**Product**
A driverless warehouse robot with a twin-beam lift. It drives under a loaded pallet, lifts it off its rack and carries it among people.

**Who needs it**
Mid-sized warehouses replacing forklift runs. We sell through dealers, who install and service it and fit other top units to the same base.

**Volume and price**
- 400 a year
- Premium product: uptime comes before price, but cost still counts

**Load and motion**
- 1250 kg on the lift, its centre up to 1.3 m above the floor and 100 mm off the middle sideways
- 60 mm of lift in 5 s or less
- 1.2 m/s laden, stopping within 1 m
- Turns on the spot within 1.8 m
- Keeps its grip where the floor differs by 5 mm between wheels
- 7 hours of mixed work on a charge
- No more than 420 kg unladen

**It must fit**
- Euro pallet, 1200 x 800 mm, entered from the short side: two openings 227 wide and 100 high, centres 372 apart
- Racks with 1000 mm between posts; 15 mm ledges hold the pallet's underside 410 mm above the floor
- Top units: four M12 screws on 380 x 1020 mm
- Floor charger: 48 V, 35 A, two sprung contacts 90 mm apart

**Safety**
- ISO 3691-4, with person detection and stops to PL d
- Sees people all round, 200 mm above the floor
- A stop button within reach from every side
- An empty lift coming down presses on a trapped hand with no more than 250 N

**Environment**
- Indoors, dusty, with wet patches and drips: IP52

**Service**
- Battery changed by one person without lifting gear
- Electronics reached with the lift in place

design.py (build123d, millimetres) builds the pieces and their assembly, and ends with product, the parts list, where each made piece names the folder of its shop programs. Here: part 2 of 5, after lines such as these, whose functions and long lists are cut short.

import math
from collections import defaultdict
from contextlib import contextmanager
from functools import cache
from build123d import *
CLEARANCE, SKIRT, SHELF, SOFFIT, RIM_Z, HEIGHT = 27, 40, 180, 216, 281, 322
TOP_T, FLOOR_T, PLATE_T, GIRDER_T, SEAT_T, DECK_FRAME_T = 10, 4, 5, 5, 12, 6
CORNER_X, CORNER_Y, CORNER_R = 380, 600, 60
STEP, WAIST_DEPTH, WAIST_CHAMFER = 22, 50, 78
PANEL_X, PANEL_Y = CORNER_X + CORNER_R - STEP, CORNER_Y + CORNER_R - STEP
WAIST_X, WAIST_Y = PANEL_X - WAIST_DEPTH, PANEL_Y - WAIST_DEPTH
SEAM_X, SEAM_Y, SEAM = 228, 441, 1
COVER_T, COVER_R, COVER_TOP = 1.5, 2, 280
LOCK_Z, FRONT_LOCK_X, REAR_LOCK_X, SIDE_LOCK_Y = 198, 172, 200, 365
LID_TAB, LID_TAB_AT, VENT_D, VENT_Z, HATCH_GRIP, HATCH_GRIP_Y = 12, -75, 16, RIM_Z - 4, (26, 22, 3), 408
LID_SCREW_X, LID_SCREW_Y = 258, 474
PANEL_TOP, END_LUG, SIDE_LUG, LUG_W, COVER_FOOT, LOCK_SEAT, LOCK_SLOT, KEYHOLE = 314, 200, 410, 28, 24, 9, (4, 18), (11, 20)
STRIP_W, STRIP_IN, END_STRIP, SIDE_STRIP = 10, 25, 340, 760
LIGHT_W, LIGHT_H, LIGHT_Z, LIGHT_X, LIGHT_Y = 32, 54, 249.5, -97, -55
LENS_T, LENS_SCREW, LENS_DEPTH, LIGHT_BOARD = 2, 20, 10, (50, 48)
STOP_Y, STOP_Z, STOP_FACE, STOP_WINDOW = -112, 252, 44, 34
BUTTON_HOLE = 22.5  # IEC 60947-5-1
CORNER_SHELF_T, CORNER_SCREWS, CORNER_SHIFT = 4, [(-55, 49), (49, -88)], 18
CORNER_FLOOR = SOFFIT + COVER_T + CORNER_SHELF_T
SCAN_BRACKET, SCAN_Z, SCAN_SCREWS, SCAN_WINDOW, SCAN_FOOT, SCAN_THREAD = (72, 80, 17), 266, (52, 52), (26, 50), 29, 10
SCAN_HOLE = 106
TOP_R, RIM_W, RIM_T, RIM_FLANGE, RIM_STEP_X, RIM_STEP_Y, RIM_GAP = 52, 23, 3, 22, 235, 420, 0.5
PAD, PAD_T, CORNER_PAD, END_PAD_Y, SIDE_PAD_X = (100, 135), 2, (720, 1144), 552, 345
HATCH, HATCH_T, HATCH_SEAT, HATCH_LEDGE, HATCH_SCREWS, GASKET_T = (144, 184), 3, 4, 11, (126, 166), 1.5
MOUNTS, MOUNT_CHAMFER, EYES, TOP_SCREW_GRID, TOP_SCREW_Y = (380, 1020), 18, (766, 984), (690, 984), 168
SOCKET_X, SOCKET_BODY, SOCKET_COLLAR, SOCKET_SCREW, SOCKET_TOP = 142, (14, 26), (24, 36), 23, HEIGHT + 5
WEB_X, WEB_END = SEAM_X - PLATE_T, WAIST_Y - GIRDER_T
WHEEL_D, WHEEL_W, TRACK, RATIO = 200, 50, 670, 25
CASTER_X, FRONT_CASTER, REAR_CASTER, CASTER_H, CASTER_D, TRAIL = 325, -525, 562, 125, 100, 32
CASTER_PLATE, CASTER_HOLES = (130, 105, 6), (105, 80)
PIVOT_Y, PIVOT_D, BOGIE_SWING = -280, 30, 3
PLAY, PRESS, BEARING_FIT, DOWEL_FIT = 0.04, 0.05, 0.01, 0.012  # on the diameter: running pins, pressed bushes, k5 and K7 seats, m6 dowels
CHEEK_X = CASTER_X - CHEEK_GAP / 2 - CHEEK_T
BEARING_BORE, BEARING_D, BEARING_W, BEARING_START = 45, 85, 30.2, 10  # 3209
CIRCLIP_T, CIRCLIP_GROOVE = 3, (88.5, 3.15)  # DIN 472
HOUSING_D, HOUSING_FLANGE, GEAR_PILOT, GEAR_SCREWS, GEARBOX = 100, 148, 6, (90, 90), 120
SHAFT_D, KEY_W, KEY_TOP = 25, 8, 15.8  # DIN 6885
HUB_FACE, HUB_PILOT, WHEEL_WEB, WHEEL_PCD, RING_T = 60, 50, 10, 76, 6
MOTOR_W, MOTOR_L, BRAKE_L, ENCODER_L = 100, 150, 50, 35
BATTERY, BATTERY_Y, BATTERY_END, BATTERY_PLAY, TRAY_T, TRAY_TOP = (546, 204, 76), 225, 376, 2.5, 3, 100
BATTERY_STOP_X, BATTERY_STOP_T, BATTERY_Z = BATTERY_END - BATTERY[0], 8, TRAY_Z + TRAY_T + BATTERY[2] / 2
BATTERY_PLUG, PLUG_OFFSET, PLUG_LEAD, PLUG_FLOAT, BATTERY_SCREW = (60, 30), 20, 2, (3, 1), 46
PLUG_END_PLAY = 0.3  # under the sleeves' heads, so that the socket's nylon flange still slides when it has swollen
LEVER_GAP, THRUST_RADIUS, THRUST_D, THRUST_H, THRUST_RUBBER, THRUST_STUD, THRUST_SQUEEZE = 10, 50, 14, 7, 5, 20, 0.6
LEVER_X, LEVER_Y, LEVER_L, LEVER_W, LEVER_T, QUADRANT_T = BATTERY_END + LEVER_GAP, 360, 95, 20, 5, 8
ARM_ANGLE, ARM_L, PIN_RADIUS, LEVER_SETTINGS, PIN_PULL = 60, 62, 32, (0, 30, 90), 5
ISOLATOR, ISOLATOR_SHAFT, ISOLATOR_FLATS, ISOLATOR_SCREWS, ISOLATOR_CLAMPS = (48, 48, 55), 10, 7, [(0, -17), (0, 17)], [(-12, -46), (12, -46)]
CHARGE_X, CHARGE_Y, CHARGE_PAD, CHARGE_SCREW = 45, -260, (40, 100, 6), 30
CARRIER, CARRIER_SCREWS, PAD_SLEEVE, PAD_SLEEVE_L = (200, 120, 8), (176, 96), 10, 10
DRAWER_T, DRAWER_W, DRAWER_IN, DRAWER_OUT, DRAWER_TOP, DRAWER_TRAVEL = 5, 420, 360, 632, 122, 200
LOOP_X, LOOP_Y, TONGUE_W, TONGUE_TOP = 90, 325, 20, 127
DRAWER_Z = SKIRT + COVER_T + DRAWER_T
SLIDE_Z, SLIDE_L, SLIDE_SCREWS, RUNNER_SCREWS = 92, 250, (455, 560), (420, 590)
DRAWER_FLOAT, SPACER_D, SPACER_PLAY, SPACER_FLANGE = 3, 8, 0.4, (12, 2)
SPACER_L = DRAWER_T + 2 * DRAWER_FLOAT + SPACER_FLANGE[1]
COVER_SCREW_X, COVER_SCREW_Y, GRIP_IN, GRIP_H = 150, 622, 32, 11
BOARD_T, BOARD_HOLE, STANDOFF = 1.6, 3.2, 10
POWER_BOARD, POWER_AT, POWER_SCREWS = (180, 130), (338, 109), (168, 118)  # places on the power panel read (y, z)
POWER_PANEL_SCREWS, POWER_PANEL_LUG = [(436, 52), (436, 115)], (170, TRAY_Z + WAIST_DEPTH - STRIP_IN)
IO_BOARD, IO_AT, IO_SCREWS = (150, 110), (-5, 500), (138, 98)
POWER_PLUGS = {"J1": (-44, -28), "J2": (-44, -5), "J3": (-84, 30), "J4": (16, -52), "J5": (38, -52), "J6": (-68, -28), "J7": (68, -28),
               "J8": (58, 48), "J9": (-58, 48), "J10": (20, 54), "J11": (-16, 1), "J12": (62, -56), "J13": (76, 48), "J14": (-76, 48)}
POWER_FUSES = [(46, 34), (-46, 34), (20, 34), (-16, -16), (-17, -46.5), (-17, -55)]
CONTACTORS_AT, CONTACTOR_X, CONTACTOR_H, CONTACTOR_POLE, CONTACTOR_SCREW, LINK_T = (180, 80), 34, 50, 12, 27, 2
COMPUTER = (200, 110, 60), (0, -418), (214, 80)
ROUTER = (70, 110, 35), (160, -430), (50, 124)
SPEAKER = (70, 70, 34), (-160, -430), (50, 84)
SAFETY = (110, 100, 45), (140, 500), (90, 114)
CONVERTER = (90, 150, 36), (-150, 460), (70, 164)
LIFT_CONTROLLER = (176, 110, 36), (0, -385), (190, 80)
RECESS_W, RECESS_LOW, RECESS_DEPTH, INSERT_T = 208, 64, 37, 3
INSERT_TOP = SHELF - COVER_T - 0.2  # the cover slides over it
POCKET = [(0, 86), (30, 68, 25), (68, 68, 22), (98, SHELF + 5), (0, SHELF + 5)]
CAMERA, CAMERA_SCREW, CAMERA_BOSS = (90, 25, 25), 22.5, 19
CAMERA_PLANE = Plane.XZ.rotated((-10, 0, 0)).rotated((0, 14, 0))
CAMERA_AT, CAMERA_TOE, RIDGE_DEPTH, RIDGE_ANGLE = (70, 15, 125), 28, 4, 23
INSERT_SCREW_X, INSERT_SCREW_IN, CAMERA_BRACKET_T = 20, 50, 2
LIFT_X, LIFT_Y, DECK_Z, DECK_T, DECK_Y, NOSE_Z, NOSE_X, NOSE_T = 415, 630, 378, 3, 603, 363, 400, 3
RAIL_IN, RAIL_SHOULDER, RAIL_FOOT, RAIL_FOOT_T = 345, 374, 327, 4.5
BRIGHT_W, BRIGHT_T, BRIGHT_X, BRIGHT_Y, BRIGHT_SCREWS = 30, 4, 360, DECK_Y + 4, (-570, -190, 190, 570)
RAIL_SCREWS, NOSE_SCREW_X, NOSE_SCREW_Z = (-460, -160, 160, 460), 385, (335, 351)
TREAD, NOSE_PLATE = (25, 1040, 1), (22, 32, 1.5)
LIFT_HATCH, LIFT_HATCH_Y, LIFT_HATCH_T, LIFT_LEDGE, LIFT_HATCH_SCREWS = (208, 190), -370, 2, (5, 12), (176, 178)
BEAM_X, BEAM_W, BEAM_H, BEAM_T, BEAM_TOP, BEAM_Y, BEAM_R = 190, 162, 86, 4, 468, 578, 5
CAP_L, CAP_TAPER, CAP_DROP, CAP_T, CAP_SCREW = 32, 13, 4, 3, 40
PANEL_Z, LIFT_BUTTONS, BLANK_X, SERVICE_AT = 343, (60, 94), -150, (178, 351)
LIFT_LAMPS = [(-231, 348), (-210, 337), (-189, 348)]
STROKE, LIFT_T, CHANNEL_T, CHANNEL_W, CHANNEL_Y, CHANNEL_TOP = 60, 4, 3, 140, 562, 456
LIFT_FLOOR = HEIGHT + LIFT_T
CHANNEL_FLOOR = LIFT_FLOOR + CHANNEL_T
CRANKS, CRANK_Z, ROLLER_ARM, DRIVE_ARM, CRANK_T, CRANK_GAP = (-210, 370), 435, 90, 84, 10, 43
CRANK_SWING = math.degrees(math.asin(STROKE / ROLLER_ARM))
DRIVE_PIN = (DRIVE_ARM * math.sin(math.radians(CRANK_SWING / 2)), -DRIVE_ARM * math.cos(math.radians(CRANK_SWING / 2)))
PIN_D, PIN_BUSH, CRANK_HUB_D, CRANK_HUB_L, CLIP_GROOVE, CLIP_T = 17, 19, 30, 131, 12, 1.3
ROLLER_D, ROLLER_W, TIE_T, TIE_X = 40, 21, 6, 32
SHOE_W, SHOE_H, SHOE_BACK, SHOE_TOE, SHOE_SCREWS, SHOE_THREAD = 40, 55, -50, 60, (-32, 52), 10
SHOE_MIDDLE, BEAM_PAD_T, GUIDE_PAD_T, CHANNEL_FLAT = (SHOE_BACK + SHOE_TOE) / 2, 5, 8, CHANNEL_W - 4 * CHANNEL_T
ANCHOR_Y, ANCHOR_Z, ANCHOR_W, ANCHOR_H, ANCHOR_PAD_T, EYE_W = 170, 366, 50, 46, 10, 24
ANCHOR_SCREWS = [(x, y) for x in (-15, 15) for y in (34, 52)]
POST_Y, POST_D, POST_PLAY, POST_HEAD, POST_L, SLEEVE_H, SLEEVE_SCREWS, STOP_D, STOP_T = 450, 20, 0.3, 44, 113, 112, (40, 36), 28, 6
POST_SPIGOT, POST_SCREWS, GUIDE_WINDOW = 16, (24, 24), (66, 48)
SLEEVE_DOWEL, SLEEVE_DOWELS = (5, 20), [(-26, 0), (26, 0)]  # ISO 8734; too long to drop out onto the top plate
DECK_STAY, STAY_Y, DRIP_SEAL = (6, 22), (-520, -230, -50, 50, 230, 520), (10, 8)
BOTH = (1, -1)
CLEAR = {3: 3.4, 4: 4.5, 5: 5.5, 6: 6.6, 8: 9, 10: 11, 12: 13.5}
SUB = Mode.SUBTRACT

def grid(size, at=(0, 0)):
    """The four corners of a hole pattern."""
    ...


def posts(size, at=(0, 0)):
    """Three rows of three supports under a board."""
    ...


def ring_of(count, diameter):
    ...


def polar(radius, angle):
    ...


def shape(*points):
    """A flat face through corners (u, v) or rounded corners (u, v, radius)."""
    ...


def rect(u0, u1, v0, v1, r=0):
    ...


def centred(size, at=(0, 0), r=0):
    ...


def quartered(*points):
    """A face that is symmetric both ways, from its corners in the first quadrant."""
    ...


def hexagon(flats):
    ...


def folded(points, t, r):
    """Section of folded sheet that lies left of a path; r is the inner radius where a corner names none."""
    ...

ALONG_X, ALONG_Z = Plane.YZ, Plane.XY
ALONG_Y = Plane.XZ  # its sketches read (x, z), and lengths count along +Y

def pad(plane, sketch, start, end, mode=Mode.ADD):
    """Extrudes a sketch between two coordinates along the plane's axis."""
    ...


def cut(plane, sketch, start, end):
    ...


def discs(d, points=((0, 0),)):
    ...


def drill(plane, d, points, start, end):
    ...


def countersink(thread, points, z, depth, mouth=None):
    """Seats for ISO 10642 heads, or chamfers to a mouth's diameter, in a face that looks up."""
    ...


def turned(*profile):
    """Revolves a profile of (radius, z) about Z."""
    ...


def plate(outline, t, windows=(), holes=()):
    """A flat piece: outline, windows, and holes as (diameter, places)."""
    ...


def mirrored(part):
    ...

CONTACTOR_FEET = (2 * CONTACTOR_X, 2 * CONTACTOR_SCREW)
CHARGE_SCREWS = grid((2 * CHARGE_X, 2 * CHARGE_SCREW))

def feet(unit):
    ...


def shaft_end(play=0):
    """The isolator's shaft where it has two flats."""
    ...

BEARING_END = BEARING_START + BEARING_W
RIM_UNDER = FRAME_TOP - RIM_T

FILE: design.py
def upper_panel(half, lug, strip, notch=False):
    """Its top edge tucks into the rim, and two screws hold it from below."""
    with BuildPart() as panel:
        pad(ALONG_X, folded([(SEAM / 2 - WAIST_DEPTH, SOFFIT), (0, SOFFIT), (0, PANEL_TOP)], COVER_T, COVER_R),
            SEAM - half, half - SEAM)
        drill(ALONG_Z, 5, [(s * lug, -STRIP_IN) for s in BOTH], SOFFIT, SOFFIT + COVER_T)
        cut(ALONG_Z, centred((strip + 1, STRIP_W + 0.6), (0, -STRIP_IN), 1), SOFFIT, SOFFIT + COVER_T)
        for s in BOTH * (half > RIM_STEP_Y):
            cut(ALONG_Y, rect(s * RIM_STEP_Y, s * half, RIM_UNDER - 4, HEIGHT), -COVER_T, 0)
        if notch:
            drill(ALONG_Y, VENT_D, [(0, VENT_Z)], -COVER_T, 0)
    return panel.part


@cache
def make_front_panel():
    return upper_panel(SEAM_X, END_LUG, END_STRIP)


@cache
def make_rear_panel():
    return upper_panel(SEAM_X, END_LUG, END_STRIP, notch=True)


@cache
def make_side_panel():
    return upper_panel(SEAM_Y, SIDE_LUG, SIDE_STRIP)


# Corner covers are drawn about the centre of their radius.
LEG_X, LEG_Y = SEAM_X + SEAM - CORNER_X, SEAM_Y + SEAM - CORNER_Y
CORNER_IN = CORNER_R - COVER_T
CORNER_PATH = [(CORNER_R - STEP, LEG_Y), (CORNER_R, LEG_Y + STEP), (CORNER_R, CORNER_R, CORNER_IN), (LEG_X + STEP, CORNER_R), (LEG_X, CORNER_R - STEP)]


@cache
def make_lower_corner():
    with BuildPart() as cover:
        pad(ALONG_Z, folded(CORNER_PATH, COVER_T, COVER_R), (SKIRT - SHELF) / 2, (SHELF - SKIRT) / 2)
    return cover.part


@cache
def make_corner_lid():
    """Closes the lower corner, with an open seam between its welded tabs; two flanges carry it on the girder."""
    wall, low, back = WAIST_X - CORNER_X, SHELF - COVER_T, COVER_T * (math.sqrt(2) - 1)
    root, end = wall + COVER_T + COVER_R, wall - WAIST_CHAMFER - 6
    outline = shape((root, LEG_Y + back), (CORNER_IN - STEP, LEG_Y + back), (CORNER_IN, LEG_Y + STEP + back, COVER_R), (CORNER_IN, CORNER_IN, CORNER_IN),
                    (LEG_X + STEP + back, CORNER_IN, COVER_R), (LEG_X + back, CORNER_IN - STEP), (LEG_X + back, root),
                    (end + 4, root), (root, end + 4))
    flange = folded([(wall, SOFFIT - 2), (wall, low), (root + 1, low)], COVER_T, COVER_R)
    run = STEP - LID_TAB / 2
    seam = folded([(CORNER_IN - run, LEG_Y + STEP + back - run), (CORNER_IN, LEG_Y + STEP + back), (CORNER_IN, CORNER_IN, CORNER_IN - SEAM),
                   (LEG_X + STEP + back, CORNER_IN), (LEG_X + STEP + back - run, CORNER_IN - run)], SEAM, COVER_R - SEAM)
    tabs = [centred((LID_TAB, LID_TAB), (LID_TAB_AT, CORNER_IN)[::turn]) for turn in BOTH]
    with BuildPart() as lid:
        pad(ALONG_Z, outline, low, SHELF)
        cut(ALONG_Z, Sketch() + seam - tabs, low, SHELF)
        pad(ALONG_X, flange, LEG_X + back, end)
        pad(ALONG_Y, flange, LEG_Y + back, end)
        drill(ALONG_Y, CLEAR[5], [(LID_SCREW_X - CORNER_X, LOCK_Z)], wall, wall + COVER_T)
        drill(ALONG_X, CLEAR[5], [(LID_SCREW_Y - CORNER_Y, LOCK_Z)], wall, wall + COVER_T)
    return lid.part


@cache
def make_scanner_lid():
    blank = mirrored(make_corner_lid())
    with BuildPart() as lid:
        add(blank)
        drill(ALONG_Z, SCAN_HOLE, [(0, 0)], SHELF - COVER_T, SHELF)
    return lid.part


@cache
def make_upper_corner():
    """Windows for two lights and the stop button, and two tabs that are screwed to the shelf from below."""
    tab, reach, rise = 12, 18, COVER_T + COVER_R + 1
    foot = folded([(CORNER_R - reach, SOFFIT), (CORNER_R, SOFFIT), (CORNER_R, SOFFIT + rise)], COVER_T, COVER_R)
    with BuildPart() as cover:
        pad(ALONG_Z, folded(CORNER_PATH, COVER_T, COVER_R), SOFFIT, COVER_TOP)
        for along, through, light, screw in ((ALONG_X, ALONG_Y, LIGHT_X, CORNER_SCREWS[0][0]), (ALONG_Y, ALONG_X, LIGHT_Y, CORNER_SCREWS[1][1])):
            cut(through, centred((LIGHT_W, LIGHT_H), (light, LIGHT_Z), 6), CORNER_IN, CORNER_R)
            cut(through, rect(screw - tab - COVER_T, screw + tab + COVER_T, SOFFIT, SOFFIT + rise), CORNER_IN, CORNER_R)
            pad(along, foot, screw - tab, screw + tab)
        cut(ALONG_X, rect(STOP_Y - STOP_WINDOW / 2, STOP_Y + STOP_WINDOW / 2, STOP_Z - 25, COVER_TOP + 10, 6), CORNER_IN, CORNER_R)
        drill(ALONG_Z, 5, CORNER_SCREWS, SOFFIT, SOFFIT + COVER_T)
    return cover.part


@cache
def make_scanner_corner():
    return mirrored(make_upper_corner())


@cache
def make_operator_corner():
    blank = make_upper_corner()
    with BuildPart() as cover:
        add(blank)
        cut(ALONG_Z, rect(-8, CORNER_R, -8, CORNER_R), SOFFIT + 16, COVER_TOP)
    return cover.part


@cache
def make_signal_lens():
    """Opal lens; z = 0 is the flange that is taped behind the cover."""
    bosses = [(s * LENS_SCREW, 0) for s in BOTH]
    with BuildPart() as lens:
        pad(ALONG_Z, centred((LIGHT_BOARD[0], LIGHT_H + 3), r=4), -LENS_T, 0)
        extrude(centred((LIGHT_W - 0.6, LIGHT_H - 0.6), r=5.7), LENS_T, taper=3)
        extrude(Pos(0, 0, -LENS_T) * centred((LIGHT_W - 5, LIGHT_H - 5), r=3.5), LENS_T, taper=3, mode=SUB)
        for x, y in bosses:
            with Locations((x, y, -LENS_DEPTH)):
                Cone(2.9, 3.1, LENS_DEPTH - LENS_T, align=(Align.CENTER, Align.CENTER, Align.MIN))
                Cone(1.25, 1.15, LENS_DEPTH - 1.5, align=(Align.CENTER, Align.CENTER, Align.MIN), mode=SUB)
    return lens.part


def camera_plane(side=1):
    """A depth camera's front face in the insert: x along the camera, z its line of sight."""
    up = CAMERA_PLANE.y_dir
    sight = CAMERA_PLANE.z_dir.rotate(Axis((0, 0, 0), up), -CAMERA_TOE)
    flip = lambda v: Vector(side * v.X, v.Y, v.Z)
    return Plane(flip(Vector(CAMERA_AT)), x_dir=flip(up) * side, z_dir=flip(sight))


def camera_pocket(grow):
    angle = math.radians(RIDGE_ANGLE)
    with BuildPart() as pocket:
        with BuildSketch(Plane.XZ):
            add(shape(*POCKET))
            if grow:
                offset(amount=grow, kind=Kind.INTERSECTION)
        extrude(amount=-2 * RECESS_DEPTH)
        split(bisect_by=camera_plane().offset(-grow))
        split(bisect_by=Plane((0, RIDGE_DEPTH, 0), z_dir=(math.sin(angle), -math.cos(angle), 0)).offset(-grow))
    return pocket.part


CAMERA_BOSSES = [(s * CAMERA_SCREW, -CAMERA_BOSS) for s in BOTH]


@cache
def make_camera_insert():
    """Twin recess in the front cover; +Y runs into the robot."""
    half, low, back, view = RECESS_W / 2 - 0.5, RECESS_LOW + 0.5, RECESS_DEPTH - 0.5, camera_plane()
    walls, room = camera_pocket(INSERT_T), camera_pocket(0)
    with BuildPart() as insert:
        add(walls)
        pad(view, centred((CAMERA[0] + 6, CAMERA[1] + 6), r=15), -CAMERA[2], -1)
        pad(view, discs(10, CAMERA_BOSSES), -CAMERA[2], -12)
        pad(ALONG_X, rect(0, 80, 60, INSERT_TOP), 0, half + 20, Mode.INTERSECT)
        pad(ALONG_X, shape((0, low), (7, low), (7, DRAWER_Z), (INSERT_SCREW_IN + 8, DRAWER_Z), (INSERT_SCREW_IN + 8, DRAWER_Z + 5),
                           (12, DRAWER_Z + 5, 4), (12, low + 4), (0, low + 4)), 0, 2 * INSERT_SCREW_X)
        pad(ALONG_X, folded([(back, INSERT_TOP), (0, INSERT_TOP), (0, low)], INSERT_T, 0.5), 0, half)
        add(room, mode=SUB)
        cut(view, centred((CAMERA[0] + 0.8, CAMERA[1] + 0.8), r=12.4), -CAMERA[2] - 1, 1)
        drill(view, 2.4, CAMERA_BOSSES, -CAMERA[2], -15)
        drill(ALONG_Z, CLEAR[4], [(INSERT_SCREW_X, INSERT_SCREW_IN)], DRAWER_Z, DRAWER_Z + 5)
        mirror(about=Plane.YZ)
    return insert.part


@cache
def make_camera_bracket():
    return plate(rect(-30, 30, -CAMERA_BOSS - 6, 11, 4), CAMERA_BRACKET_T, [centred((18, 12), r=3)],
                 [(CLEAR[3], [*CAMERA_BOSSES, *[(s * CAMERA_SCREW, 0) for s in BOTH]])])


@cache
def make_scanner_bracket():
    """It is screwed to the scanner's back, and stands on the shelf."""
    wide, high, thick = SCAN_BRACKET
    low = CORNER_FLOOR - SCAN_Z
    with BuildPart() as bracket:
        pad(ALONG_Z, rect(-wide / 2, wide / 2, low, low + high), 0, thick)
        cut(ALONG_Z, centred(SCAN_WINDOW, r=8), 0, thick)
        countersink(5, grid(SCAN_SCREWS), thick, thick)
        drill(ALONG_Y, 5, [(s * SCAN_FOOT, thick / 2) for s in BOTH], low, low + SCAN_THREAD)
    return bracket.part


# ======== Drawers, charging pads and boards
def drawer(end, m4, m3=()):
    """A tray, with a tongue at its inner end for each loom that follows it."""
    half, low, bend = DRAWER_W / 2, DRAWER_Z - DRAWER_T, 7
    wall, under, right = DRAWER_IN - DRAWER_T - bend, TONGUE_TOP - DRAWER_T, DRAWER_FLOAT - half
    tongue = folded([(end * y, z) for y, z in ((LOOP_Y - 7, under), (wall, under), (wall, low), (DRAWER_IN + 1, low))][::end], DRAWER_T, bend)
    with BuildPart() as tray:
        pad(ALONG_Y, folded([(right, DRAWER_TOP), (right, low), (half, low), (half, DRAWER_TOP)], DRAWER_T, bend),
            *sorted((end * DRAWER_IN, end * DRAWER_OUT)))
        for x in (LOOP_X, -LOOP_X):
            pad(ALONG_X, tongue, x - TONGUE_W / 2, x + TONGUE_W / 2)
        for d, span in ((CLEAR[5], (0, half)), (SPACER_D + SPACER_PLAY, (right, 0))):
            drill(ALONG_X, d, [(end * y, SLIDE_Z) for y in RUNNER_SCREWS], *span)
        drill(ALONG_Z, 4, [*m4, *[(s * COVER_SCREW_X, end * COVER_SCREW_Y) for s in BOTH]], low, DRAWER_Z)
        if m3:
            drill(ALONG_Z, 3, m3, low, DRAWER_Z)
    return tray.part


INSERT_SCREWS = [(s * INSERT_SCREW_X, INSERT_SCREW_IN - PANEL_Y) for s in BOTH]


@cache
def make_front_drawer():
    return drawer(-1, [*feet(COMPUTER), *feet(ROUTER), *feet(SPEAKER), *INSERT_SCREWS])


@cache
def make_rear_drawer():
    return drawer(1, [*feet(SAFETY), *feet(CONVERTER)], posts(IO_SCREWS, IO_AT))


@cache
def make_power_panel():
    """Carries power board and contactors behind the right hatch, and covers the window in that web."""
    outline = shape((118, 42, 3), (444, 42, 3), (444, 123, 3), (432, 123), (432, 176, 4), (246, 176, 4), (246, 120), (118, 120, 4))
    return plate(outline, PLATE_T, holes=[(CLEAR[5], POWER_PANEL_SCREWS), (CLEAR[4], [POWER_PANEL_LUG]), (4, grid(CONTACTOR_FEET, CONTACTORS_AT)),
                                          (3, posts(POWER_SCREWS, POWER_AT))])


@cache
def make_charging_pad():
    return plate(centred(CHARGE_PAD), CHARGE_PAD[2], holes=[(6, [(0, s * CHARGE_SCREW) for s in BOTH])])


@cache
def make_pad_carrier():
    return plate(centred(CARRIER), CARRIER[2], holes=[(PAD_SLEEVE, CHARGE_SCREWS), (CLEAR[4], grid(CARRIER_SCREWS))])


@cache
def make_contactor_link():
    reach = CONTACTOR_X - CONTACTOR_POLE
    return plate(centred((2 * reach + 18, 18), r=4), LINK_T, holes=[(CLEAR[6], [(s * reach, 0) for s in BOTH])])


@cache
def make_power_board():
    x, y = POWER_PLUGS["J10"]
    pegs = [(x + s * 6.2, y + 3.2) for s in BOTH]  # Mega-Fit header
    return plate(centred(POWER_BOARD), BOARD_T, holes=[(BOARD_HOLE, posts(POWER_SCREWS)), (2.4, POWER_FUSES), (3, pegs)])


@cache
def make_interface_board():
    return plate(centred(IO_BOARD), BOARD_T, holes=[(BOARD_HOLE, posts(IO_SCREWS))])


@cache
def make_light_board():
    return plate(centred(LIGHT_BOARD), BOARD_T, holes=[(BOARD_HOLE, [(s * LENS_SCREW, 0) for s in BOTH])])


# ======== Lift deck
RAIL_SCREW_X = (RAIL_FOOT + RAIL_IN) / 2 - 1
NOSE_SCREWS = [(NOSE_SCREW_X, z) for z in NOSE_SCREW_Z]
LIFT_SCREWS = [*[(s * RAIL_SCREW_X, y) for s in BOTH for y in RAIL_SCREWS], *feet(LIFT_CONTROLLER)]


@cache
def make_lift_base():
    """Skeleton plate that lies between the deck's pads."""
    outline = quartered((288, 74, 6), (LIFT_X - 7, 74, 6), (LIFT_X - 7, 478, 6), (266, 478, 6), (266, CHANNEL_Y + 9, 6), (114, CHANNEL_Y + 9, 6), (114, 478, 6))
    windows = [rect(s * 11, s * out, *ends, 20) for s in BOTH for out, ends in ((85, (-290, -95)), (112, (95, 450)))]
    windows += [centred((170, 146), r=12), centred((150, 130), LIFT_CONTROLLER[1], 12), *[centred((112, 360), at, 20) for at in grid((2 * BEAM_X, 450))]]
    windows += [centred((26, 44), (s * SOCKET_X, 0), 6) for s in BOTH] + [centred((122, 260), at, 20) for at in grid((660, 620))]
    windows += [centred(GUIDE_WINDOW, at, 5) for at in grid((2 * BEAM_X, 2 * POST_Y))]
    return plate(outline, LIFT_T, windows, [(CLEAR[12], grid(MOUNTS)), (4, LIFT_SCREWS)])


def rail_section():
    """Hollow extrusion with a foot, a land for the deck and a rib with two screw ports."""
    top, wall, land = DECK_Z - DECK_T, 3, BRIGHT_X + BRIGHT_W / 2
    with BuildSketch() as section:
        add(shape((RAIL_FOOT, LIFT_FLOOR), (LIFT_X, LIFT_FLOOR, 1), (LIFT_X, RAIL_SHOULDER, 5), (land, RAIL_SHOULDER), (land, top),
                  (RAIL_IN, top, 1), (RAIL_IN, LIFT_FLOOR + RAIL_FOOT_T, 1), (RAIL_FOOT, LIFT_FLOOR + RAIL_FOOT_T, 1)))
        for left, right in ((RAIL_IN + wall, NOSE_SCREW_X - wall / 2), (NOSE_SCREW_X + wall / 2, LIFT_X - wall)):
            add(rect(left, right, LIFT_FLOOR + wall, RAIL_SHOULDER - 4, 2), mode=SUB)
        add(rect(NOSE_SCREW_X - 5, NOSE_SCREW_X + 5, LIFT_FLOOR, NOSE_SCREW_Z[0]))
        with Locations(*NOSE_SCREWS):
            Circle(5)
            Circle(2.1, mode=SUB)
    return section.face()


@cache
def make_lift_rail():
    top, section = DECK_Z - DECK_T, rail_section()
    with BuildPart() as rail:
        pad(ALONG_Y, section, -DECK_Y, DECK_Y)
        drill(ALONG_Y, 5, NOSE_SCREWS, DECK_Y - 16, DECK_Y)
        drill(ALONG_Y, 5, NOSE_SCREWS, -DECK_Y, 16 - DECK_Y)
        drill(ALONG_Z, CLEAR[4], [(RAIL_SCREW_X, y) for y in RAIL_SCREWS], LIFT_FLOOR, LIFT_FLOOR + RAIL_FOOT_T)
        drill(ALONG_Z, 4, [(BRIGHT_X, y) for y in BRIGHT_SCREWS], RAIL_SHOULDER - 4, top)
    return rail.part


@cache
def make_bright_strip():
    with BuildPart() as strip:
        pad(ALONG_Z, centred((BRIGHT_W, 2 * BRIGHT_Y)), 0, BRIGHT_T)
        countersink(4, [(0, y) for y in BRIGHT_SCREWS], BRIGHT_T, BRIGHT_T)
    return strip.part


@cache
def make_lift_deck():
    slots = [centred((CHANNEL_W + 10, 2 * (CHANNEL_Y + CHANNEL_T + 3)), (s * BEAM_X, 0), 2) for s in BOTH]
    slots.append(centred([v + 1 for v in LIFT_HATCH], (0, LIFT_HATCH_Y), 6.5))
    return plate(centred((2 * BRIGHT_X + BRIGHT_W, 2 * DECK_Y), r=2), DECK_T, slots, [(CLEAR[4], [(s * BRIGHT_X, y) for s in BOTH for y in BRIGHT_SCREWS])])


def hatch_ring(size, t, d):
    window = [v - 2 * ledge for v, ledge in zip(LIFT_HATCH, LIFT_LEDGE)]
    return plate(centred(size, r=6), t, [centred(window, r=10)], [(d, grid(LIFT_HATCH_SCREWS))])


@cache
def make_hatch_frame():
    """Ledge under the deck, for the hatch over the lift's controller."""
    return hatch_ring([v + 18 for v in LIFT_HATCH], DECK_T, 3)


@cache
def make_lift_hatch_gasket():
    return hatch_ring(LIFT_HATCH, GASKET_T, 4)


@cache
def make_lift_hatch():
    """Lies flush in the deck, and comes out between the beams."""
    with BuildPart() as hatch:
        pad(ALONG_Z, centred(LIFT_HATCH, r=6), 0, LIFT_HATCH_T)
        countersink(3, grid(LIFT_HATCH_SCREWS), LIFT_HATCH_T, LIFT_HATCH_T)
    return hatch.part


NOSE_PATH = [(0, HEIGHT + PAD_T + 1), (0, NOSE_Z), (DECK_Y + 4 - LIFT_Y, DECK_Z - DECK_T), (DECK_Y - 18 - LIFT_Y, DECK_Z - DECK_T)]


def lift_panel(*holes):
    """Sloping end of the lift deck; it looks along +Y, and its lip carries the deck sheet."""
    with BuildPart() as panel:
        pad(ALONG_X, folded(NOSE_PATH, NOSE_T, NOSE_T), -NOSE_X, NOSE_X)
        for s in BOTH:
            cut(ALONG_Z, rect(s * (RAIL_IN - 1), s * NOSE_X, -60, DECK_Y + 0.5 - LIFT_Y), NOSE_Z, DECK_Z)
        for d, places in ((CLEAR[5], [(s * x, z) for s in BOTH for x, z in NOSE_SCREWS]), *holes):
            drill(ALONG_Y, d, [(-x, z) for x, z in places], -NOSE_T, 0)
    return panel.part


@cache
def make_lift_front_panel():
    return lift_panel((BUTTON_HOLE, [(x, PANEL_Z) for x in (0, *LIFT_BUTTONS)]), (16, [(BLANK_X, PANEL_Z)]), (7, [*LIFT_LAMPS, SERVICE_AT]))


@cache
def make_lift_rear_panel():
    return lift_panel()


@cache
def make_nose_plate():
    """Lies under the two screws at each end of the lift's panels."""
    return plate(centred(NOSE_PLATE, r=1.5), NOSE_PLATE[2], holes=[(CLEAR[5], [(0, z - PANEL_Z) for z in NOSE_SCREW_Z])])


def drafted(sketch, length):
    """Rises from the rail's end toward the nose."""
    extrude(Plane((0, DECK_Y - LIFT_Y, 0), (0, 0, 1), (0, 1, 0)) * sketch, length, taper=1)


def lift_corner_body(wall):
    depth, rebate = DECK_Y - LIFT_Y, NOSE_X + 0.5 - LIFT_X
    with BuildPart() as body:
        drafted(rect(NOSE_PATH[0][1] + wall, RAIL_SHOULDER - wall, rebate + wall, -wall), -depth - wall)
        split(bisect_by=Plane((0, 0, NOSE_Z), z_dir=(0, NOSE_Z - RAIL_SHOULDER, depth + 6)).offset(wall))
        split(bisect_by=Plane((0, -16, 0), z_dir=(-16, rebate + 5, 0)).offset(wall))
    return body.part


@cache
def make_lift_corner():
    """Fills the corner between rail and end panel, and spaces them; x counts from the rail's outer face."""
    whole, room, x, length = lift_corner_body(0), lift_corner_body(2), NOSE_SCREW_X - LIFT_X, LIFT_Y - DECK_Y - NOSE_T
    with BuildPart() as corner:
        add(whole)
        for z in NOSE_SCREW_Z:
            drafted(rect(z - 1.2, z + 1.2, x, NOSE_X + 2 - LIFT_X), length)
        add(room, mode=SUB)
        with Locations(*[Plane((x, -NOSE_T - length / 2, z), z_dir=(0, 1, 0)) for z in NOSE_SCREW_Z]):
            Cone(5.7, 5.3, length)
            Cone(2.9, 3.2, length, mode=SUB)
    return corner.part


@cache
def make_opposite_lift_corner():
    return mirrored(make_lift_corner())


# The screws and the posts' spigots lie flush in the beam's top
POST_PLACES = [(0, s * POST_Y) for s in BOTH]
BEAM_SCREWS = [*[p for place in POST_PLACES for p in grid(POST_SCREWS, place)], *[(0, y - ROLLER_ARM + k) for y in CRANKS for k in SHOE_SCREWS]]


@cache
def make_beam():
    half = BEAM_W / 2
    with BuildPart() as beam:
        pad(ALONG_Y, folded([(half, -BEAM_H), (half, 0), (-half, 0), (-half, -BEAM_H)], BEAM_T, BEAM_R), -BEAM_Y, BEAM_Y)
        countersink(5, BEAM_SCREWS, 0, BEAM_T)
        drill(ALONG_Z, POST_SPIGOT, POST_PLACES, -BEAM_T, 0)
    return beam.part


CAP_SCREWS = [(s * CAP_SCREW, -BEAM_H / 2) for s in BOTH]


def cap_section(z, wall):
    share = z / CAP_L
    half, top, low = BEAM_W / 2 - CAP_TAPER * share - wall, -CAP_DROP * share - wall, share - BEAM_H + wall
    upper, lower = BEAM_R + BEAM_T - wall, 4 - wall
    return Pos(0, 0, z) * shape((-half, low, lower), (half, low, lower), (half, top, upper), (-half, top, upper))


@cache
def make_beam_cap():
    """Tapered nose that leads the beam into a pallet."""
    with BuildPart() as cap:
        loft([cap_section(0, 0), cap_section(CAP_L, 0)], ruled=True)
        fillet(cap.edges().group_by(Axis.Z)[-1], 2.5)
        loft([cap_section(0, CAP_T), cap_section(CAP_L - CAP_T, CAP_T)], ruled=True, mode=SUB)
        with Locations(*CAP_SCREWS):
            Cone(4.2, 4.5, CAP_L - CAP_T, align=(Align.CENTER, Align.CENTER, Align.MIN))
            Cone(1.8, 1.5, CAP_L - CAP_T, align=(Align.CENTER, Align.CENTER, Align.MIN), mode=SUB)
    return cap.part


# ======== Lift mechanism
SWITCH_YS = [CRANKS[1] + s * DRIVE_PIN[0] for s in BOTH]
TIE_Z = CRANK_Z + DRIVE_PIN[1]
POST_TOP = BEAM_TOP - BEAM_T - BEAM_PAD_T
SHOE_TOP = POST_TOP - CRANK_Z
ROLLER_RUN = math.ceil(ROLLER_ARM * (1 - math.cos(math.radians(CRANK_SWING)))) + 1
SHOE_SLOT = rect(-ROLLER_D / 2 - 0.2, ROLLER_D / 2 + ROLLER_RUN, -ROLLER_D / 2 - 0.1, ROLLER_D / 2, 12)


@cache
def make_beam_end():
    half = BEAM_W / 2 - BEAM_T
    return plate(shape((-half, -BEAM_H), (half, -BEAM_H), (half, -BEAM_T, BEAM_R), (-half, -BEAM_T, BEAM_R)), LIFT_T, holes=[(CLEAR[4], CAP_SCREWS)])


@cache
def make_beam_pad():
    """Doubles the beam's top over a shoe, and leads the load out to its walls."""
    return plate(centred((CHANNEL_W, SHOE_TOE - SHOE_BACK), r=6), BEAM_PAD_T, holes=[(6, [(0, y - SHOE_MIDDLE) for y in SHOE_SCREWS])])


@cache
def make_post_pad():
    return plate(centred((CHANNEL_W, POST_HEAD + 16), r=6), BEAM_PAD_T, holes=[(POST_SPIGOT, [(0, 0)]), (CLEAR[5], grid(POST_SCREWS))])


@cache
def make_roller_shoe():
    """Closed track round a pair of rollers; its origin is their axis, lowered.

    It balances just behind and below that axis, so it hangs level against the slot's end until the beam is screwed on.
    """
    with BuildPart() as shoe:
        pad(ALONG_X, rect(SHOE_BACK, SHOE_TOE, SHOE_TOP - SHOE_H, SHOE_TOP), -SHOE_W / 2, SHOE_W / 2)
        cut(ALONG_X, SHOE_SLOT, -SHOE_W / 2, SHOE_W / 2)
        drill(ALONG_Z, 5, [(0, y) for y in SHOE_SCREWS], SHOE_TOP - SHOE_THREAD, SHOE_TOP)
    return shoe.part


@cache
def make_lift_channel():
    half = CHANNEL_W / 2
    with BuildPart() as channel:
        pad(ALONG_Y, folded([(-half, CHANNEL_TOP), (-half, LIFT_FLOOR), (half, LIFT_FLOOR), (half, CHANNEL_TOP)], CHANNEL_T, CHANNEL_T), -CHANNEL_Y, CHANNEL_Y)
        drill(ALONG_X, PIN_D, [(y, CRANK_Z) for y in CRANKS], -half, half)
        drill(ALONG_X, 12, [(y, TIE_Z) for y in SWITCH_YS], -half, half)
        cut(ALONG_X, rect(-170, -75, LIFT_FLOOR + 18, DECK_Z - 3, 10), -half, half)
        for s in BOTH:
            cut(ALONG_X, rect(-40, 24, HEIGHT - 20, DECK_Z - 3, 10), *sorted((s * 40, s * half)))
            drill(ALONG_Z, CLEAR[12], [(0, s * MOUNTS[1] / 2)], LIFT_FLOOR, CHANNEL_FLOOR)
            cut(ALONG_Z, centred(GUIDE_WINDOW, (0, s * POST_Y), 5), LIFT_FLOOR, CHANNEL_FLOOR)
    return channel.part

@cache
def make_channel_end():
    return plate(rect(-CHANNEL_W / 2, CHANNEL_W / 2, LIFT_FLOOR, CHANNEL_TOP, 2), CHANNEL_T)


@cache
def make_deck_stay():
    """Bridges the cables between the channels; 1.7 kN from a pallet's middle runner stress it to 150 MPa."""
    half, top = BEAM_X - CHANNEL_W / 2, DECK_Z - DECK_T
    return plate(rect(-half, half, top - DECK_STAY[1], top), DECK_STAY[0])


@cache
def make_anchor_pad():
    """Leads the actuator's 14 kN out to the channel's walls."""
    return plate(rect(-CHANNEL_FLAT / 2, CHANNEL_FLAT / 2, -18, 100, 4), ANCHOR_PAD_T, holes=[(8, ANCHOR_SCREWS)])


@cache
def make_guide_pad():
    return plate(centred((CHANNEL_FLAT, 70), r=4), GUIDE_PAD_T, holes=[(30, [(0, 0)]), (5, grid(SLEEVE_SCREWS)), (SLEEVE_DOWEL[0], SLEEVE_DOWELS)])


ANCHOR_LOW = CHANNEL_FLOOR + ANCHOR_PAD_T - ANCHOR_Z
ANCHOR_FRONT, ANCHOR_BACK, ANCHOR_SLOT = -18, 64, 24


@cache
def make_actuator_anchor():
    """Clevis for the actuator's rear eye; its origin is the pin."""
    with BuildPart() as anchor:
        pad(ALONG_Z, rect(-ANCHOR_W / 2, ANCHOR_W / 2, ANCHOR_FRONT, ANCHOR_BACK), ANCHOR_LOW, ANCHOR_LOW + ANCHOR_H)
        cut(ALONG_Z, rect(-EYE_W / 2 - 0.5, EYE_W / 2 + 0.5, -40, ANCHOR_SLOT, 10.5), ANCHOR_LOW, ANCHOR_H)
        drill(ALONG_X, PIN_D, [(0, 0)], -ANCHOR_W / 2, ANCHOR_W / 2)
        drill(ALONG_Z, CLEAR[8], ANCHOR_SCREWS, ANCHOR_LOW, ANCHOR_H)
    return anchor.part


@cache
def make_crank_plate():
    y, z = DRIVE_PIN
    outline = shape((24, 24, 24), (y + 22, z - 18, 18), (y - 10, z - 18, 18), (-ROLLER_ARM - 18, -10, 18), (-ROLLER_ARM - 18, 18, 17))
    return plate(outline, CRANK_T, holes=[(CRANK_HUB_D + 0.2, [(0, 0)]), (PIN_D, [(-ROLLER_ARM, 0)]), (PIN_BUSH, [DRIVE_PIN])])


@cache
def make_crank_hub():
    r, bore, half = CRANK_HUB_D / 2, PIN_BUSH / 2, CRANK_HUB_L / 2
    with BuildPart() as hub:
        turned((bore + 0.5, -half), (r, -half), (r, half), (bore + 0.5, half), (bore, half - 0.5), (bore, 0.5 - half))
    return hub.part


@cache
def make_tie_bar():
    half = (CRANKS[1] - CRANKS[0]) / 2
    outline = quartered((half + 18, 17, 16), (half - 18, 17, 16), (half - 40, 10, 30))
    return plate(outline, TIE_T, holes=[(PIN_BUSH, [(s * half, 0) for s in BOTH])])


PIN_GRIPS = {"Crank pin": CHANNEL_W, "Drive pin": 2 * (TIE_X + TIE_T), "Roller pin": CRANK_GAP + 2 * CRANK_T, "Anchor pin": ANCHOR_W}
# The drive pin's tall head is the end switches' target. With all side float it passes 1.2 to 4 from them, inside their assured 4.8,
# and the tie bar stays 19 off, over three times their range.
PIN_HEAD, TARGET_HEAD, PIN_FLOAT = 3, 18, 0.8


def link_pin(grip, head=PIN_HEAD):
    """Headed pin with a groove for a DIN 6799 clip."""
    r, root, near, far = (PIN_D - PLAY) / 2, CLIP_GROOVE / 2, grip + PIN_FLOAT, grip + PIN_FLOAT + CLIP_T + 0.05
    with BuildPart() as pin:
        turned((0, -head), (10.5, -head), (10.5, 0), (r, 0), (r, near), (root, near), (root, far), (r, far),
               (r, grip + 4.5), (r - 0.5, grip + 5), (0, grip + 5))
    return pin.part


@cache
def make_crank_pin():
    return link_pin(PIN_GRIPS["Crank pin"])


@cache
def make_drive_pin():
    return link_pin(PIN_GRIPS["Drive pin"], TARGET_HEAD)


@cache
def make_roller_pin():
    return link_pin(PIN_GRIPS["Roller pin"])


@cache
def make_anchor_pin():
    return link_pin(PIN_GRIPS["Anchor pin"])


SLEEVE_Z = CHANNEL_FLOOR + GUIDE_PAD_T
GUIDE_FLANGE, SLEEVE_FOOT, POST_THREAD = 1.5, 8.5, 14
SLEEVE_STEP = POST_TOP - POST_L + STROKE - SLEEVE_Z
POST_COLLAR = POST_TOP - SLEEVE_Z - SLEEVE_H - GUIDE_FLANGE


@cache
def make_guide_post():
    """Its spigot takes the pallet's braking force from the beam; its flange rests on the guide bush when the beam is down."""
    r, head, spigot, top = (POST_D - POST_PLAY) / 2, POST_HEAD / 2, (POST_SPIGOT - PLAY) / 2, BEAM_TOP - POST_TOP - 0.2
    with BuildPart() as post:
        turned((0, top), (spigot - 1, top), (spigot, top - 1), (spigot, 0), (head - 0.5, 0), (head, -0.5), (head, -POST_COLLAR), (r, -POST_COLLAR),
               (r, 1 - POST_L), (r - 1, -POST_L), (0, -POST_L))
        drill(ALONG_Z, 5, grid(POST_SCREWS), -POST_COLLAR, 0)
        drill(ALONG_Z, 6, [(0, 0)], -POST_L, POST_THREAD - POST_L)
    return post.part


@cache
def make_guide_sleeve():
    """The step in its bore stops the post's washer at full stroke."""
    seat = POST_D / 2 + 1.5
    with BuildPart() as sleeve:
        turned((15, 0), (33, 0), (33, SLEEVE_FOOT), (20, SLEEVE_FOOT), (20, SLEEVE_H - 1), (19, SLEEVE_H),
               (seat + 0.5, SLEEVE_H), (seat, SLEEVE_H - 0.5), (seat, SLEEVE_STEP), (15, SLEEVE_STEP))
        drill(ALONG_Z, CLEAR[5], grid(SLEEVE_SCREWS), 0, SLEEVE_FOOT)
        drill(ALONG_Z, SLEEVE_DOWEL[0], SLEEVE_DOWELS, 0, SLEEVE_FOOT)
    return sleeve.part


@cache
def make_stop_washer():
    return plate(discs(STOP_D), STOP_T, holes=[(CLEAR[6], [(0, 0)])])


# ======== Bought parts
PITCH = {3: 0.5, 4: 0.7, 5: 0.8, 6: 1, 8: 1.25, 10: 1.5, 12: 1.75}
CAP_HEAD = {3: (5.5, 2.5), 4: (7, 3), 5: (8.5, 4), 6: (10, 5), 8: (13, 6), 10: (16, 8), 12: (18, 10)}
BUTTON_HEAD = {3: (5.7, 2), 4: (7.6, 2.5), 5: (9.5, 3), 6: (10.5, 4), 8: (14, 5)}
PAN_HEAD = {2.9: (5.5, 2.4), 4.2: (8, 3.5)}
# Metric screws carry a locking patch to DIN 267-28.
STANDARD = {"Cap": "ISO4762 M", "Button": "ISO7380 M", "Countersunk": "ISO10642 M", "Set": "ISO4026 M", "Tapping": "TAPPING "}


@cache
def make_screw(kind, d, length):
    r, tip = d / 2, min(0.12 * d, 0.6)
    shank = [(0, -length), (r - tip, -length), (r, tip - length)]
    with BuildPart() as screw:
        if kind == "Cap":
            head, key = CAP_HEAD[d]
            turned(*shank, (r, 0), (head / 2, 0), (head / 2, 0.9 * d), (head / 2 - 0.1 * d, d), (0, d))
            cut(ALONG_Z, hexagon(key), 0.45 * d, d)
        elif kind == "Button":
            head, key = BUTTON_HEAD[d]
            turned(*shank, (r, 0), (head / 2, 0), (head / 2, 0.1 * d), (0.42 * head, 0.3 * d), (0.22 * head, 0.55 * d), (0, 0.55 * d))
            cut(ALONG_Z, hexagon(key), 0.22 * d, d)
        elif kind == "Countersunk":
            turned(*shank, (r, -0.62 * d), (1.12 * d, 0), (0, 0))
            cut(ALONG_Z, hexagon(BUTTON_HEAD[d][1]), -0.44 * d, 0)
        elif kind == "Set":
            turned(*shank, (r, 0), (0, 0))
            cut(ALONG_Z, hexagon(r), -0.39 * d, 0)
        else:
            head, high = PAN_HEAD[d]
            turned((0, -length), (0.3, -length), (r, 0.8 * d - length), (r, 0), (head / 2, 0), (head / 2, 0.6 * high), (head / 3, high), (0, high))
            for size in ((0.8, head / 2), (head / 2, 0.8)):
                cut(ALONG_Z, centred(size), high / 2, high)
    return screw.part


def revolved(*profile):
    with BuildPart() as part:
        turned(*profile)
    return part.part


def tube(bore, outside, z0, z1):
    return revolved((bore / 2, z0), (outside / 2, z0), (outside / 2, z1), (bore / 2, z1))


def flanged_bush(bore, outside, length, flange, t):
    r = (outside + PRESS) / 2
    return revolved((bore / 2, -length), (r - 0.3, -length), (r, 0.6 - length), (r, 0), (flange / 2, 0), (flange / 2, t), (bore / 2, t))


CHANNEL_L = 2 * (CHANNEL_Y + CHANNEL_T)
SEAL_LENGTHS = {"Side drip seal": CHANNEL_L + 12, "End drip seal": CHANNEL_W}


@cache
def make_drip_seal(length, size=DRIP_SEAL):
    """It is stuck down by its foot, and its lip stands at y = 0."""
    wide, high = size
    with BuildPart() as seal:
        pad(ALONG_X, shape((0, 0), (wide, 0), (wide, 1.5), (2.5, 2.5), (1, high), (0, high)), -length / 2, length / 2)
    return seal.part


@cache
def make_drawer_spacer():
    r, flange, under = SPACER_D / 2, SPACER_FLANGE[0] / 2, SPACER_L - SPACER_FLANGE[1]
    return revolved((2.6, 0), (r - 0.3, 0), (r, 0.3), (r, under), (flange, under), (flange, SPACER_L), (2.6, SPACER_L))


@cache
def make_thrust_pad():
    """Its tip is at z = 0."""
    return revolved((0, 0), (2.5, 0), (THRUST_D / 2, 3), (THRUST_D / 2, THRUST_RUBBER), (0, THRUST_RUBBER))


@cache
def make_thrust_stud():
    r, end = THRUST_D / 2, THRUST_H + THRUST_STUD
    with BuildPart() as stud:
        turned((0, THRUST_RUBBER), (r, THRUST_RUBBER), (r, THRUST_H), (3, THRUST_H), (3, end), (0, end))
        cut(ALONG_Z, hexagon(3), end - 3, end)
    return stud.part


@cache
def make_thrust_nut():
    return plate(hexagon(10), 5.2, holes=[(6, [(0, 0)])])


@cache
def make_breather(hole):
    return plate(discs(hole + 10), 0.5)


@cache
def make_strip_tread():
    return plate(centred(TREAD), TREAD[2])


@cache
def make_hatch_grip():
    with BuildPart() as grip:
        pad(ALONG_Z, centred(HATCH_GRIP, r=2), 0, HATCH_GRIP[2])
        cut(ALONG_Z, centred([v - 5 for v in HATCH_GRIP], r=1), 1, HATCH_GRIP[2])
    return grip.part


@cache
def make_pad_sleeve():
    """Its screw clamps on it, not on the pads' laminate or the battery socket's flange."""
    r = PAD_SLEEVE / 2 - 0.1
    return revolved((3.1, 0), (r, 0), (r, CARRIER[2]), (8, CARRIER[2]), (8, PAD_SLEEVE_L), (3.1, PAD_SLEEVE_L))


@cache
def make_pin_clip():
    return plate(discs(23), CLIP_T, [shape((0, -5.5), (5, -5.5), (12, -7), (12, 7), (5, 5.5), (0, 5.5))], [(CLIP_GROOVE, [(0, 0)])])


@cache
def make_standoff():
    with BuildPart() as post:
        pad(ALONG_Z, hexagon(5.5), 0, STANDOFF)
        pad(ALONG_Z, discs(3), -4, 0)
        drill(ALONG_Z, 3, [(0, 0)], 3, STANDOFF)
    return post.part


@cache
def make_pivot_bush():
    return flanged_bush(PIVOT_D, PIVOT_D + 4, 24, 42, 2)


@cache
def make_crank_bush():
    return flanged_bush(PIN_D, PIN_BUSH, 19, 25, 1)


@cache
def make_guide_bush():
    return flanged_bush(POST_D, POST_D + 3, 40, 30, GUIDE_FLANGE)


@cache
def make_tie_bush():
    return tube(PIN_D, PIN_BUSH + PRESS, 0, TIE_T)


@cache
def make_drive_bush():
    """The drive pin stays with the actuator's eye, and the crank turns on it in these bushes."""
    return tube(PIN_D, PIN_BUSH + PRESS, 0, CRANK_T)


@cache
def make_roller():
    return revolved((PIN_D / 2, 0), (ROLLER_D / 2, 0, 1), (ROLLER_D / 2, ROLLER_W, 1), (PIN_D / 2, ROLLER_W))


@cache
def make_buffer(size, stud):
    return revolved((0, -size), (size / 2, -size), (size / 2, 0), (stud / 2, 0), (stud / 2, 10), (0, 10))


@cache
def make_dowel(d, length):
    r, half = (d + DOWEL_FIT) / 2, length / 2
    return revolved((0, -half), (r - 0.3, -half), (r, 1 - half), (r, half - 1), (r - 0.3, half), (0, half))


@cache
def make_circlip():
    return plate(discs(CIRCLIP_GROOVE[0]), CIRCLIP_T, [discs(74, [(1.3, 0)]), rect(0, BEARING_D, -9, 9)], [(3, [polar(40.5, s * 19) for s in BOTH])])


@cache
def make_bearing_inner():
    return tube(BEARING_BORE, 60, BEARING_START, BEARING_END)


@cache
def make_bearing_outer():
    return tube(60.1, BEARING_D, BEARING_START, BEARING_END)


@cache
def make_lock_nut():
    with BuildPart() as nut:
        turned((BEARING_BORE / 2, 0), (32.5, 0), (32.5, 7), (28, BEARING_START), (BEARING_BORE / 2, BEARING_START))
        with PolarLocations(32.5, 4):
            Box(5, 6, 20, mode=SUB)
    return nut.part


@cache
def make_shaft_key():
    with BuildPart() as key:
        pad(ALONG_X, rect(-KEY_W / 2, KEY_W / 2, 8, 58, 3.9), SHAFT_D / 2 - 4, SHAFT_D / 2 + 3)
    return key.part


WHEEL_IN = (TRACK - WHEEL_W) / 2 - CHEEK_X
WHEEL_OUT = WHEEL_IN + WHEEL_W


@cache
def make_wheel_centre():
    web = HUB_FACE + WHEEL_WEB
    with BuildPart() as centre:
        turned((HUB_PILOT / 2, HUB_FACE), (80, HUB_FACE, 5), (80, WHEEL_IN), (87, WHEEL_IN), (87, WHEEL_OUT), (80, WHEEL_OUT), (80, web, 5), (HUB_PILOT / 2, web))
        drill(ALONG_Z, CLEAR[8], ring_of(6, WHEEL_PCD), HUB_FACE, web)
    return centre.part


@cache
def make_drive_tyre():
    return revolved((87, WHEEL_IN), (WHEEL_D / 2, WHEEL_IN, 4), (WHEEL_D / 2, WHEEL_OUT, 4), (87, WHEEL_OUT))


# The gearmotor's output runs along Z and its motor along X.
MOTOR_AXIS, MOTOR_FROM = (0, -GEARBOX / 2), GEARBOX / 2
BRAKE_FROM = MOTOR_FROM + MOTOR_L
ENCODER_FROM = BRAKE_FROM + BRAKE_L
MOTOR_SOCKET, ENCODER_SOCKET, ENCODER_PORT = (165, -130), (262, -158), 11


@cache
def make_gearbox_case():
    with BuildPart() as case:
        pad(ALONG_Z, centred((GEARBOX, GEARBOX), r=10), -GEARBOX, 0)
        pad(ALONG_Z, discs(BEARING_D - PLAY), 0, GEAR_PILOT)
        drill(ALONG_Z, 72, [(0, 0)], -6, GEAR_PILOT)
        drill(ALONG_Z, 98, [(0, 0)], -104, -24)
        drill(ALONG_Z, SHAFT_D + 0.06, [(0, 0)], -114, 0)
        drill(ALONG_X, 28.1, [MOTOR_AXIS], 30, MOTOR_FROM)
        drill(ALONG_Z, 10, grid(GEAR_SCREWS), -20, 0)
    return case.part


@cache
def make_gearbox_output():
    r = (SHAFT_D - 0.02) / 2
    with BuildPart() as shaft:
        turned((0, -113), (r, -113), (r, -45), (45, -45), (45, -30), (r, -30), (r, 62), (r - 1, 63), (0, 63))
        cut(ALONG_X, rect(-KEY_W / 2, KEY_W / 2, 8, 58, 3.9), SHAFT_D / 2 - 4, SHAFT_D)
    return shaft.part


@cache
def make_gearbox_input():
    with BuildPart() as pinion:
        pad(ALONG_X, discs(28, [MOTOR_AXIS]), 20, MOTOR_FROM)
    return pinion.part


SOCKET_DEPTH = 3  # to the contact carrier


def angled_socket(mouth, size, bore, ports=(0,)):
    x, z = mouth
    pad(ALONG_X, rect(min(ports) - size / 2, max(ports) + size / 2, z - size / 2, MOTOR_AXIS[1] - 32, 4), x, x + 30)
    drill(ALONG_X, bore, [(y, z) for y in ports], x, x + SOCKET_DEPTH)


@cache
def make_motor_stator():
    with BuildPart() as stator:
        pad(ALONG_X, centred((MOTOR_W, MOTOR_W), MOTOR_AXIS, 14), MOTOR_FROM, BRAKE_FROM)
        angled_socket(MOTOR_SOCKET, 28, 21)
        drill(ALONG_X, 56, [MOTOR_AXIS], MOTOR_FROM + 15, BRAKE_FROM - 15)
        drill(ALONG_X, 19.06, [MOTOR_AXIS], MOTOR_FROM, BRAKE_FROM)
    return stator.part


@cache
def make_motor_rotor():
    with BuildPart() as rotor:
        pad(ALONG_X, discs(19, [MOTOR_AXIS]), MOTOR_FROM, ENCODER_FROM + 20)
        pad(ALONG_X, discs(54, [MOTOR_AXIS]), MOTOR_FROM + 15.5, BRAKE_FROM - 15.5)
    return rotor.part


@cache
def make_motor_brake():
    with BuildPart() as brake:
        pad(ALONG_X, discs(MOTOR_W - 4, [MOTOR_AXIS]), BRAKE_FROM, ENCODER_FROM)
        drill(ALONG_X, 20, [MOTOR_AXIS], BRAKE_FROM, ENCODER_FROM)
    return brake.part


@cache
def make_motor_encoder():
    with BuildPart() as encoder:
        pad(ALONG_X, discs(80, [MOTOR_AXIS]), ENCODER_FROM, ENCODER_FROM + ENCODER_L)
        angled_socket(ENCODER_SOCKET, 18, 11, (-ENCODER_PORT, ENCODER_PORT))
        drill(ALONG_X, 20, [MOTOR_AXIS], ENCODER_FROM, ENCODER_FROM + 22)
    return encoder.part


CASTER_RACE, CASTER_BLADE, CASTER_WHEEL = 104, 10, 38


@cache
def make_caster_plate():
    under = CASTER_H - CASTER_PLATE[2]
    with BuildPart() as head:
        pad(ALONG_Z, centred(CASTER_PLATE, r=10), under, CASTER_H)
        turned((0, CASTER_RACE + 4), (24, CASTER_RACE + 4), (24, CASTER_RACE + 8), (16, CASTER_RACE + 8), (16, under), (0, under))
        drill(ALONG_Z, CLEAR[10], grid(CASTER_HOLES), under, CASTER_H)
    return head.part


@cache
def make_caster_fork():
    top, axle, reach = CASTER_H - CASTER_PLATE[2] - 0.05, [(TRAIL, CASTER_D / 2)], CASTER_BLADE / 2 + CASTER_WHEEL + 1
    with BuildPart() as fork:
        turned((0, CASTER_RACE), (46, CASTER_RACE, 3), (46, top), (16.05, top), (16.05, CASTER_RACE + 8.05), (24.05, CASTER_RACE + 8.05),
               (24.05, CASTER_RACE + 3.5), (0, CASTER_RACE + 3.5))
        pad(ALONG_X, shape((-38, CASTER_RACE), (TRAIL - 14, 32, 15), (TRAIL + 24, 32, 15), (40, CASTER_RACE)), -CASTER_BLADE / 2, CASTER_BLADE / 2)
        pad(ALONG_X, discs(20, axle), -reach, reach)
        for s in BOTH:
            pad(ALONG_X, discs(28, axle), *sorted((s * (reach - 4), s * reach)))
    return fork.part


@cache
def make_caster_wheel():
    return revolved((10.03, 0), (37, 0), (37, CASTER_WHEEL), (33, CASTER_WHEEL), (31, CASTER_WHEEL - 10), (22, CASTER_WHEEL - 10),
                    (20, CASTER_WHEEL - 4), (10.03, CASTER_WHEEL - 4))


@cache
def make_caster_tyre():
    return revolved((37, 0), (CASTER_D / 2, 0, 5), (CASTER_D / 2, CASTER_WHEEL, 5), (37, CASTER_WHEEL))


@cache
def make_battery():
    """Nose and socket pocket have lead-ins; fingers hook behind the lip of the grip."""
    with BuildPart() as pack:
        pad(ALONG_X, centred(BATTERY[1:], r=6), 0, BATTERY[0])
        cut(ALONG_X, centred([v + 0.4 for v in BATTERY_PLUG], (PLUG_OFFSET, 0), 3), 0, 15)
        chamfer(pack.faces().sort_by(Axis.X)[0].edges(), PLUG_LEAD)
        cut(ALONG_X, rect(-50, 50, -14, 16, 10), BATTERY[0] - 5, BATTERY[0])
        cut(ALONG_X, rect(-50, 50, -14, 34, 10), BATTERY[0] - 30, BATTERY[0] - 5)
    return pack.part


@cache
def make_battery_socket():
    flange = (PLUG_END_PLAY - BATTERY_STOP_T - CARRIER[2], -BATTERY_STOP_T)
    with BuildPart() as socket:
        pad(ALONG_X, centred(BATTERY_PLUG, r=3), -34, 14)
        chamfer(socket.faces().sort_by(Axis.X)[-1].edges(), PLUG_LEAD)
        pad(ALONG_X, centred((2 * BATTERY_SCREW + 24, 40), r=4), *flange)
        for s in BOTH:
            cut(ALONG_X, centred([PAD_SLEEVE + 2 * play for play in PLUG_FLOAT], (s * BATTERY_SCREW, 0), PAD_SLEEVE / 2), *flange)
        cut(ALONG_Y, centred((8, 5), (-28, 0)), BATTERY_PLUG[0] / 2 - SOCKET_DEPTH, BATTERY_PLUG[0] / 2)
    return socket.part


@cache
def make_isolator():
    """z = 0 is the quadrant's outer face; the cage clamps open upward."""
    with BuildPart() as case:
        pad(ALONG_Z, centred(ISOLATOR, r=4), -QUADRANT_T - ISOLATOR[2], -QUADRANT_T)
        drill(ALONG_Z, ISOLATOR_SHAFT + PLAY, [(0, 0)], -55, -QUADRANT_T)
        drill(ALONG_Z, 21, [(0, 0)], -50.05, -29.95)
        drill(ALONG_Z, 4, ISOLATOR_SCREWS, -QUADRANT_T - 10, -QUADRANT_T)
        drill(ALONG_Y, 9, ISOLATOR_CLAMPS, ISOLATOR[1] / 2 - SOCKET_DEPTH, ISOLATOR[1] / 2)
    return case.part


@cache
def make_isolator_shaft():
    end = LEVER_T - 0.2
    with BuildPart() as shaft:
        pad(ALONG_Z, discs(ISOLATOR_SHAFT), -54, 0)
        pad(ALONG_Z, discs(20), -50, -30)
        pad(ALONG_Z, shaft_end(), 0, end)
        drill(ALONG_Z, 5, [(0, 0)], end - 10, end)
    return shaft.part


@cache
def make_lock_pin_body():
    return revolved((3.03, 0.5 - LEVER_T), (5, 0.5 - LEVER_T), (5, 0), (7, 0), (7, 9), (2.03, 9), (2.03, 2 + PIN_PULL), (3.03, 2 + PIN_PULL))


@cache
def make_lock_pin():
    tip = 1 - LEVER_T - PIN_PULL
    return revolved((0, tip), (2.5, tip), (3, tip + 0.5), (3, 2), (2, 2), (2, 9), (6, 9), (10, 11, 1), (10, 17, 2), (0, 17))


SLIDE_GAP, SLIDE_END, SLIDE_CATCH = WEB_X - DRAWER_W / 2, DRAWER_IN + SLIDE_L, DRAWER_IN + 10
SLIDE_BALLS = [(8, s * 12) for s in BOTH]
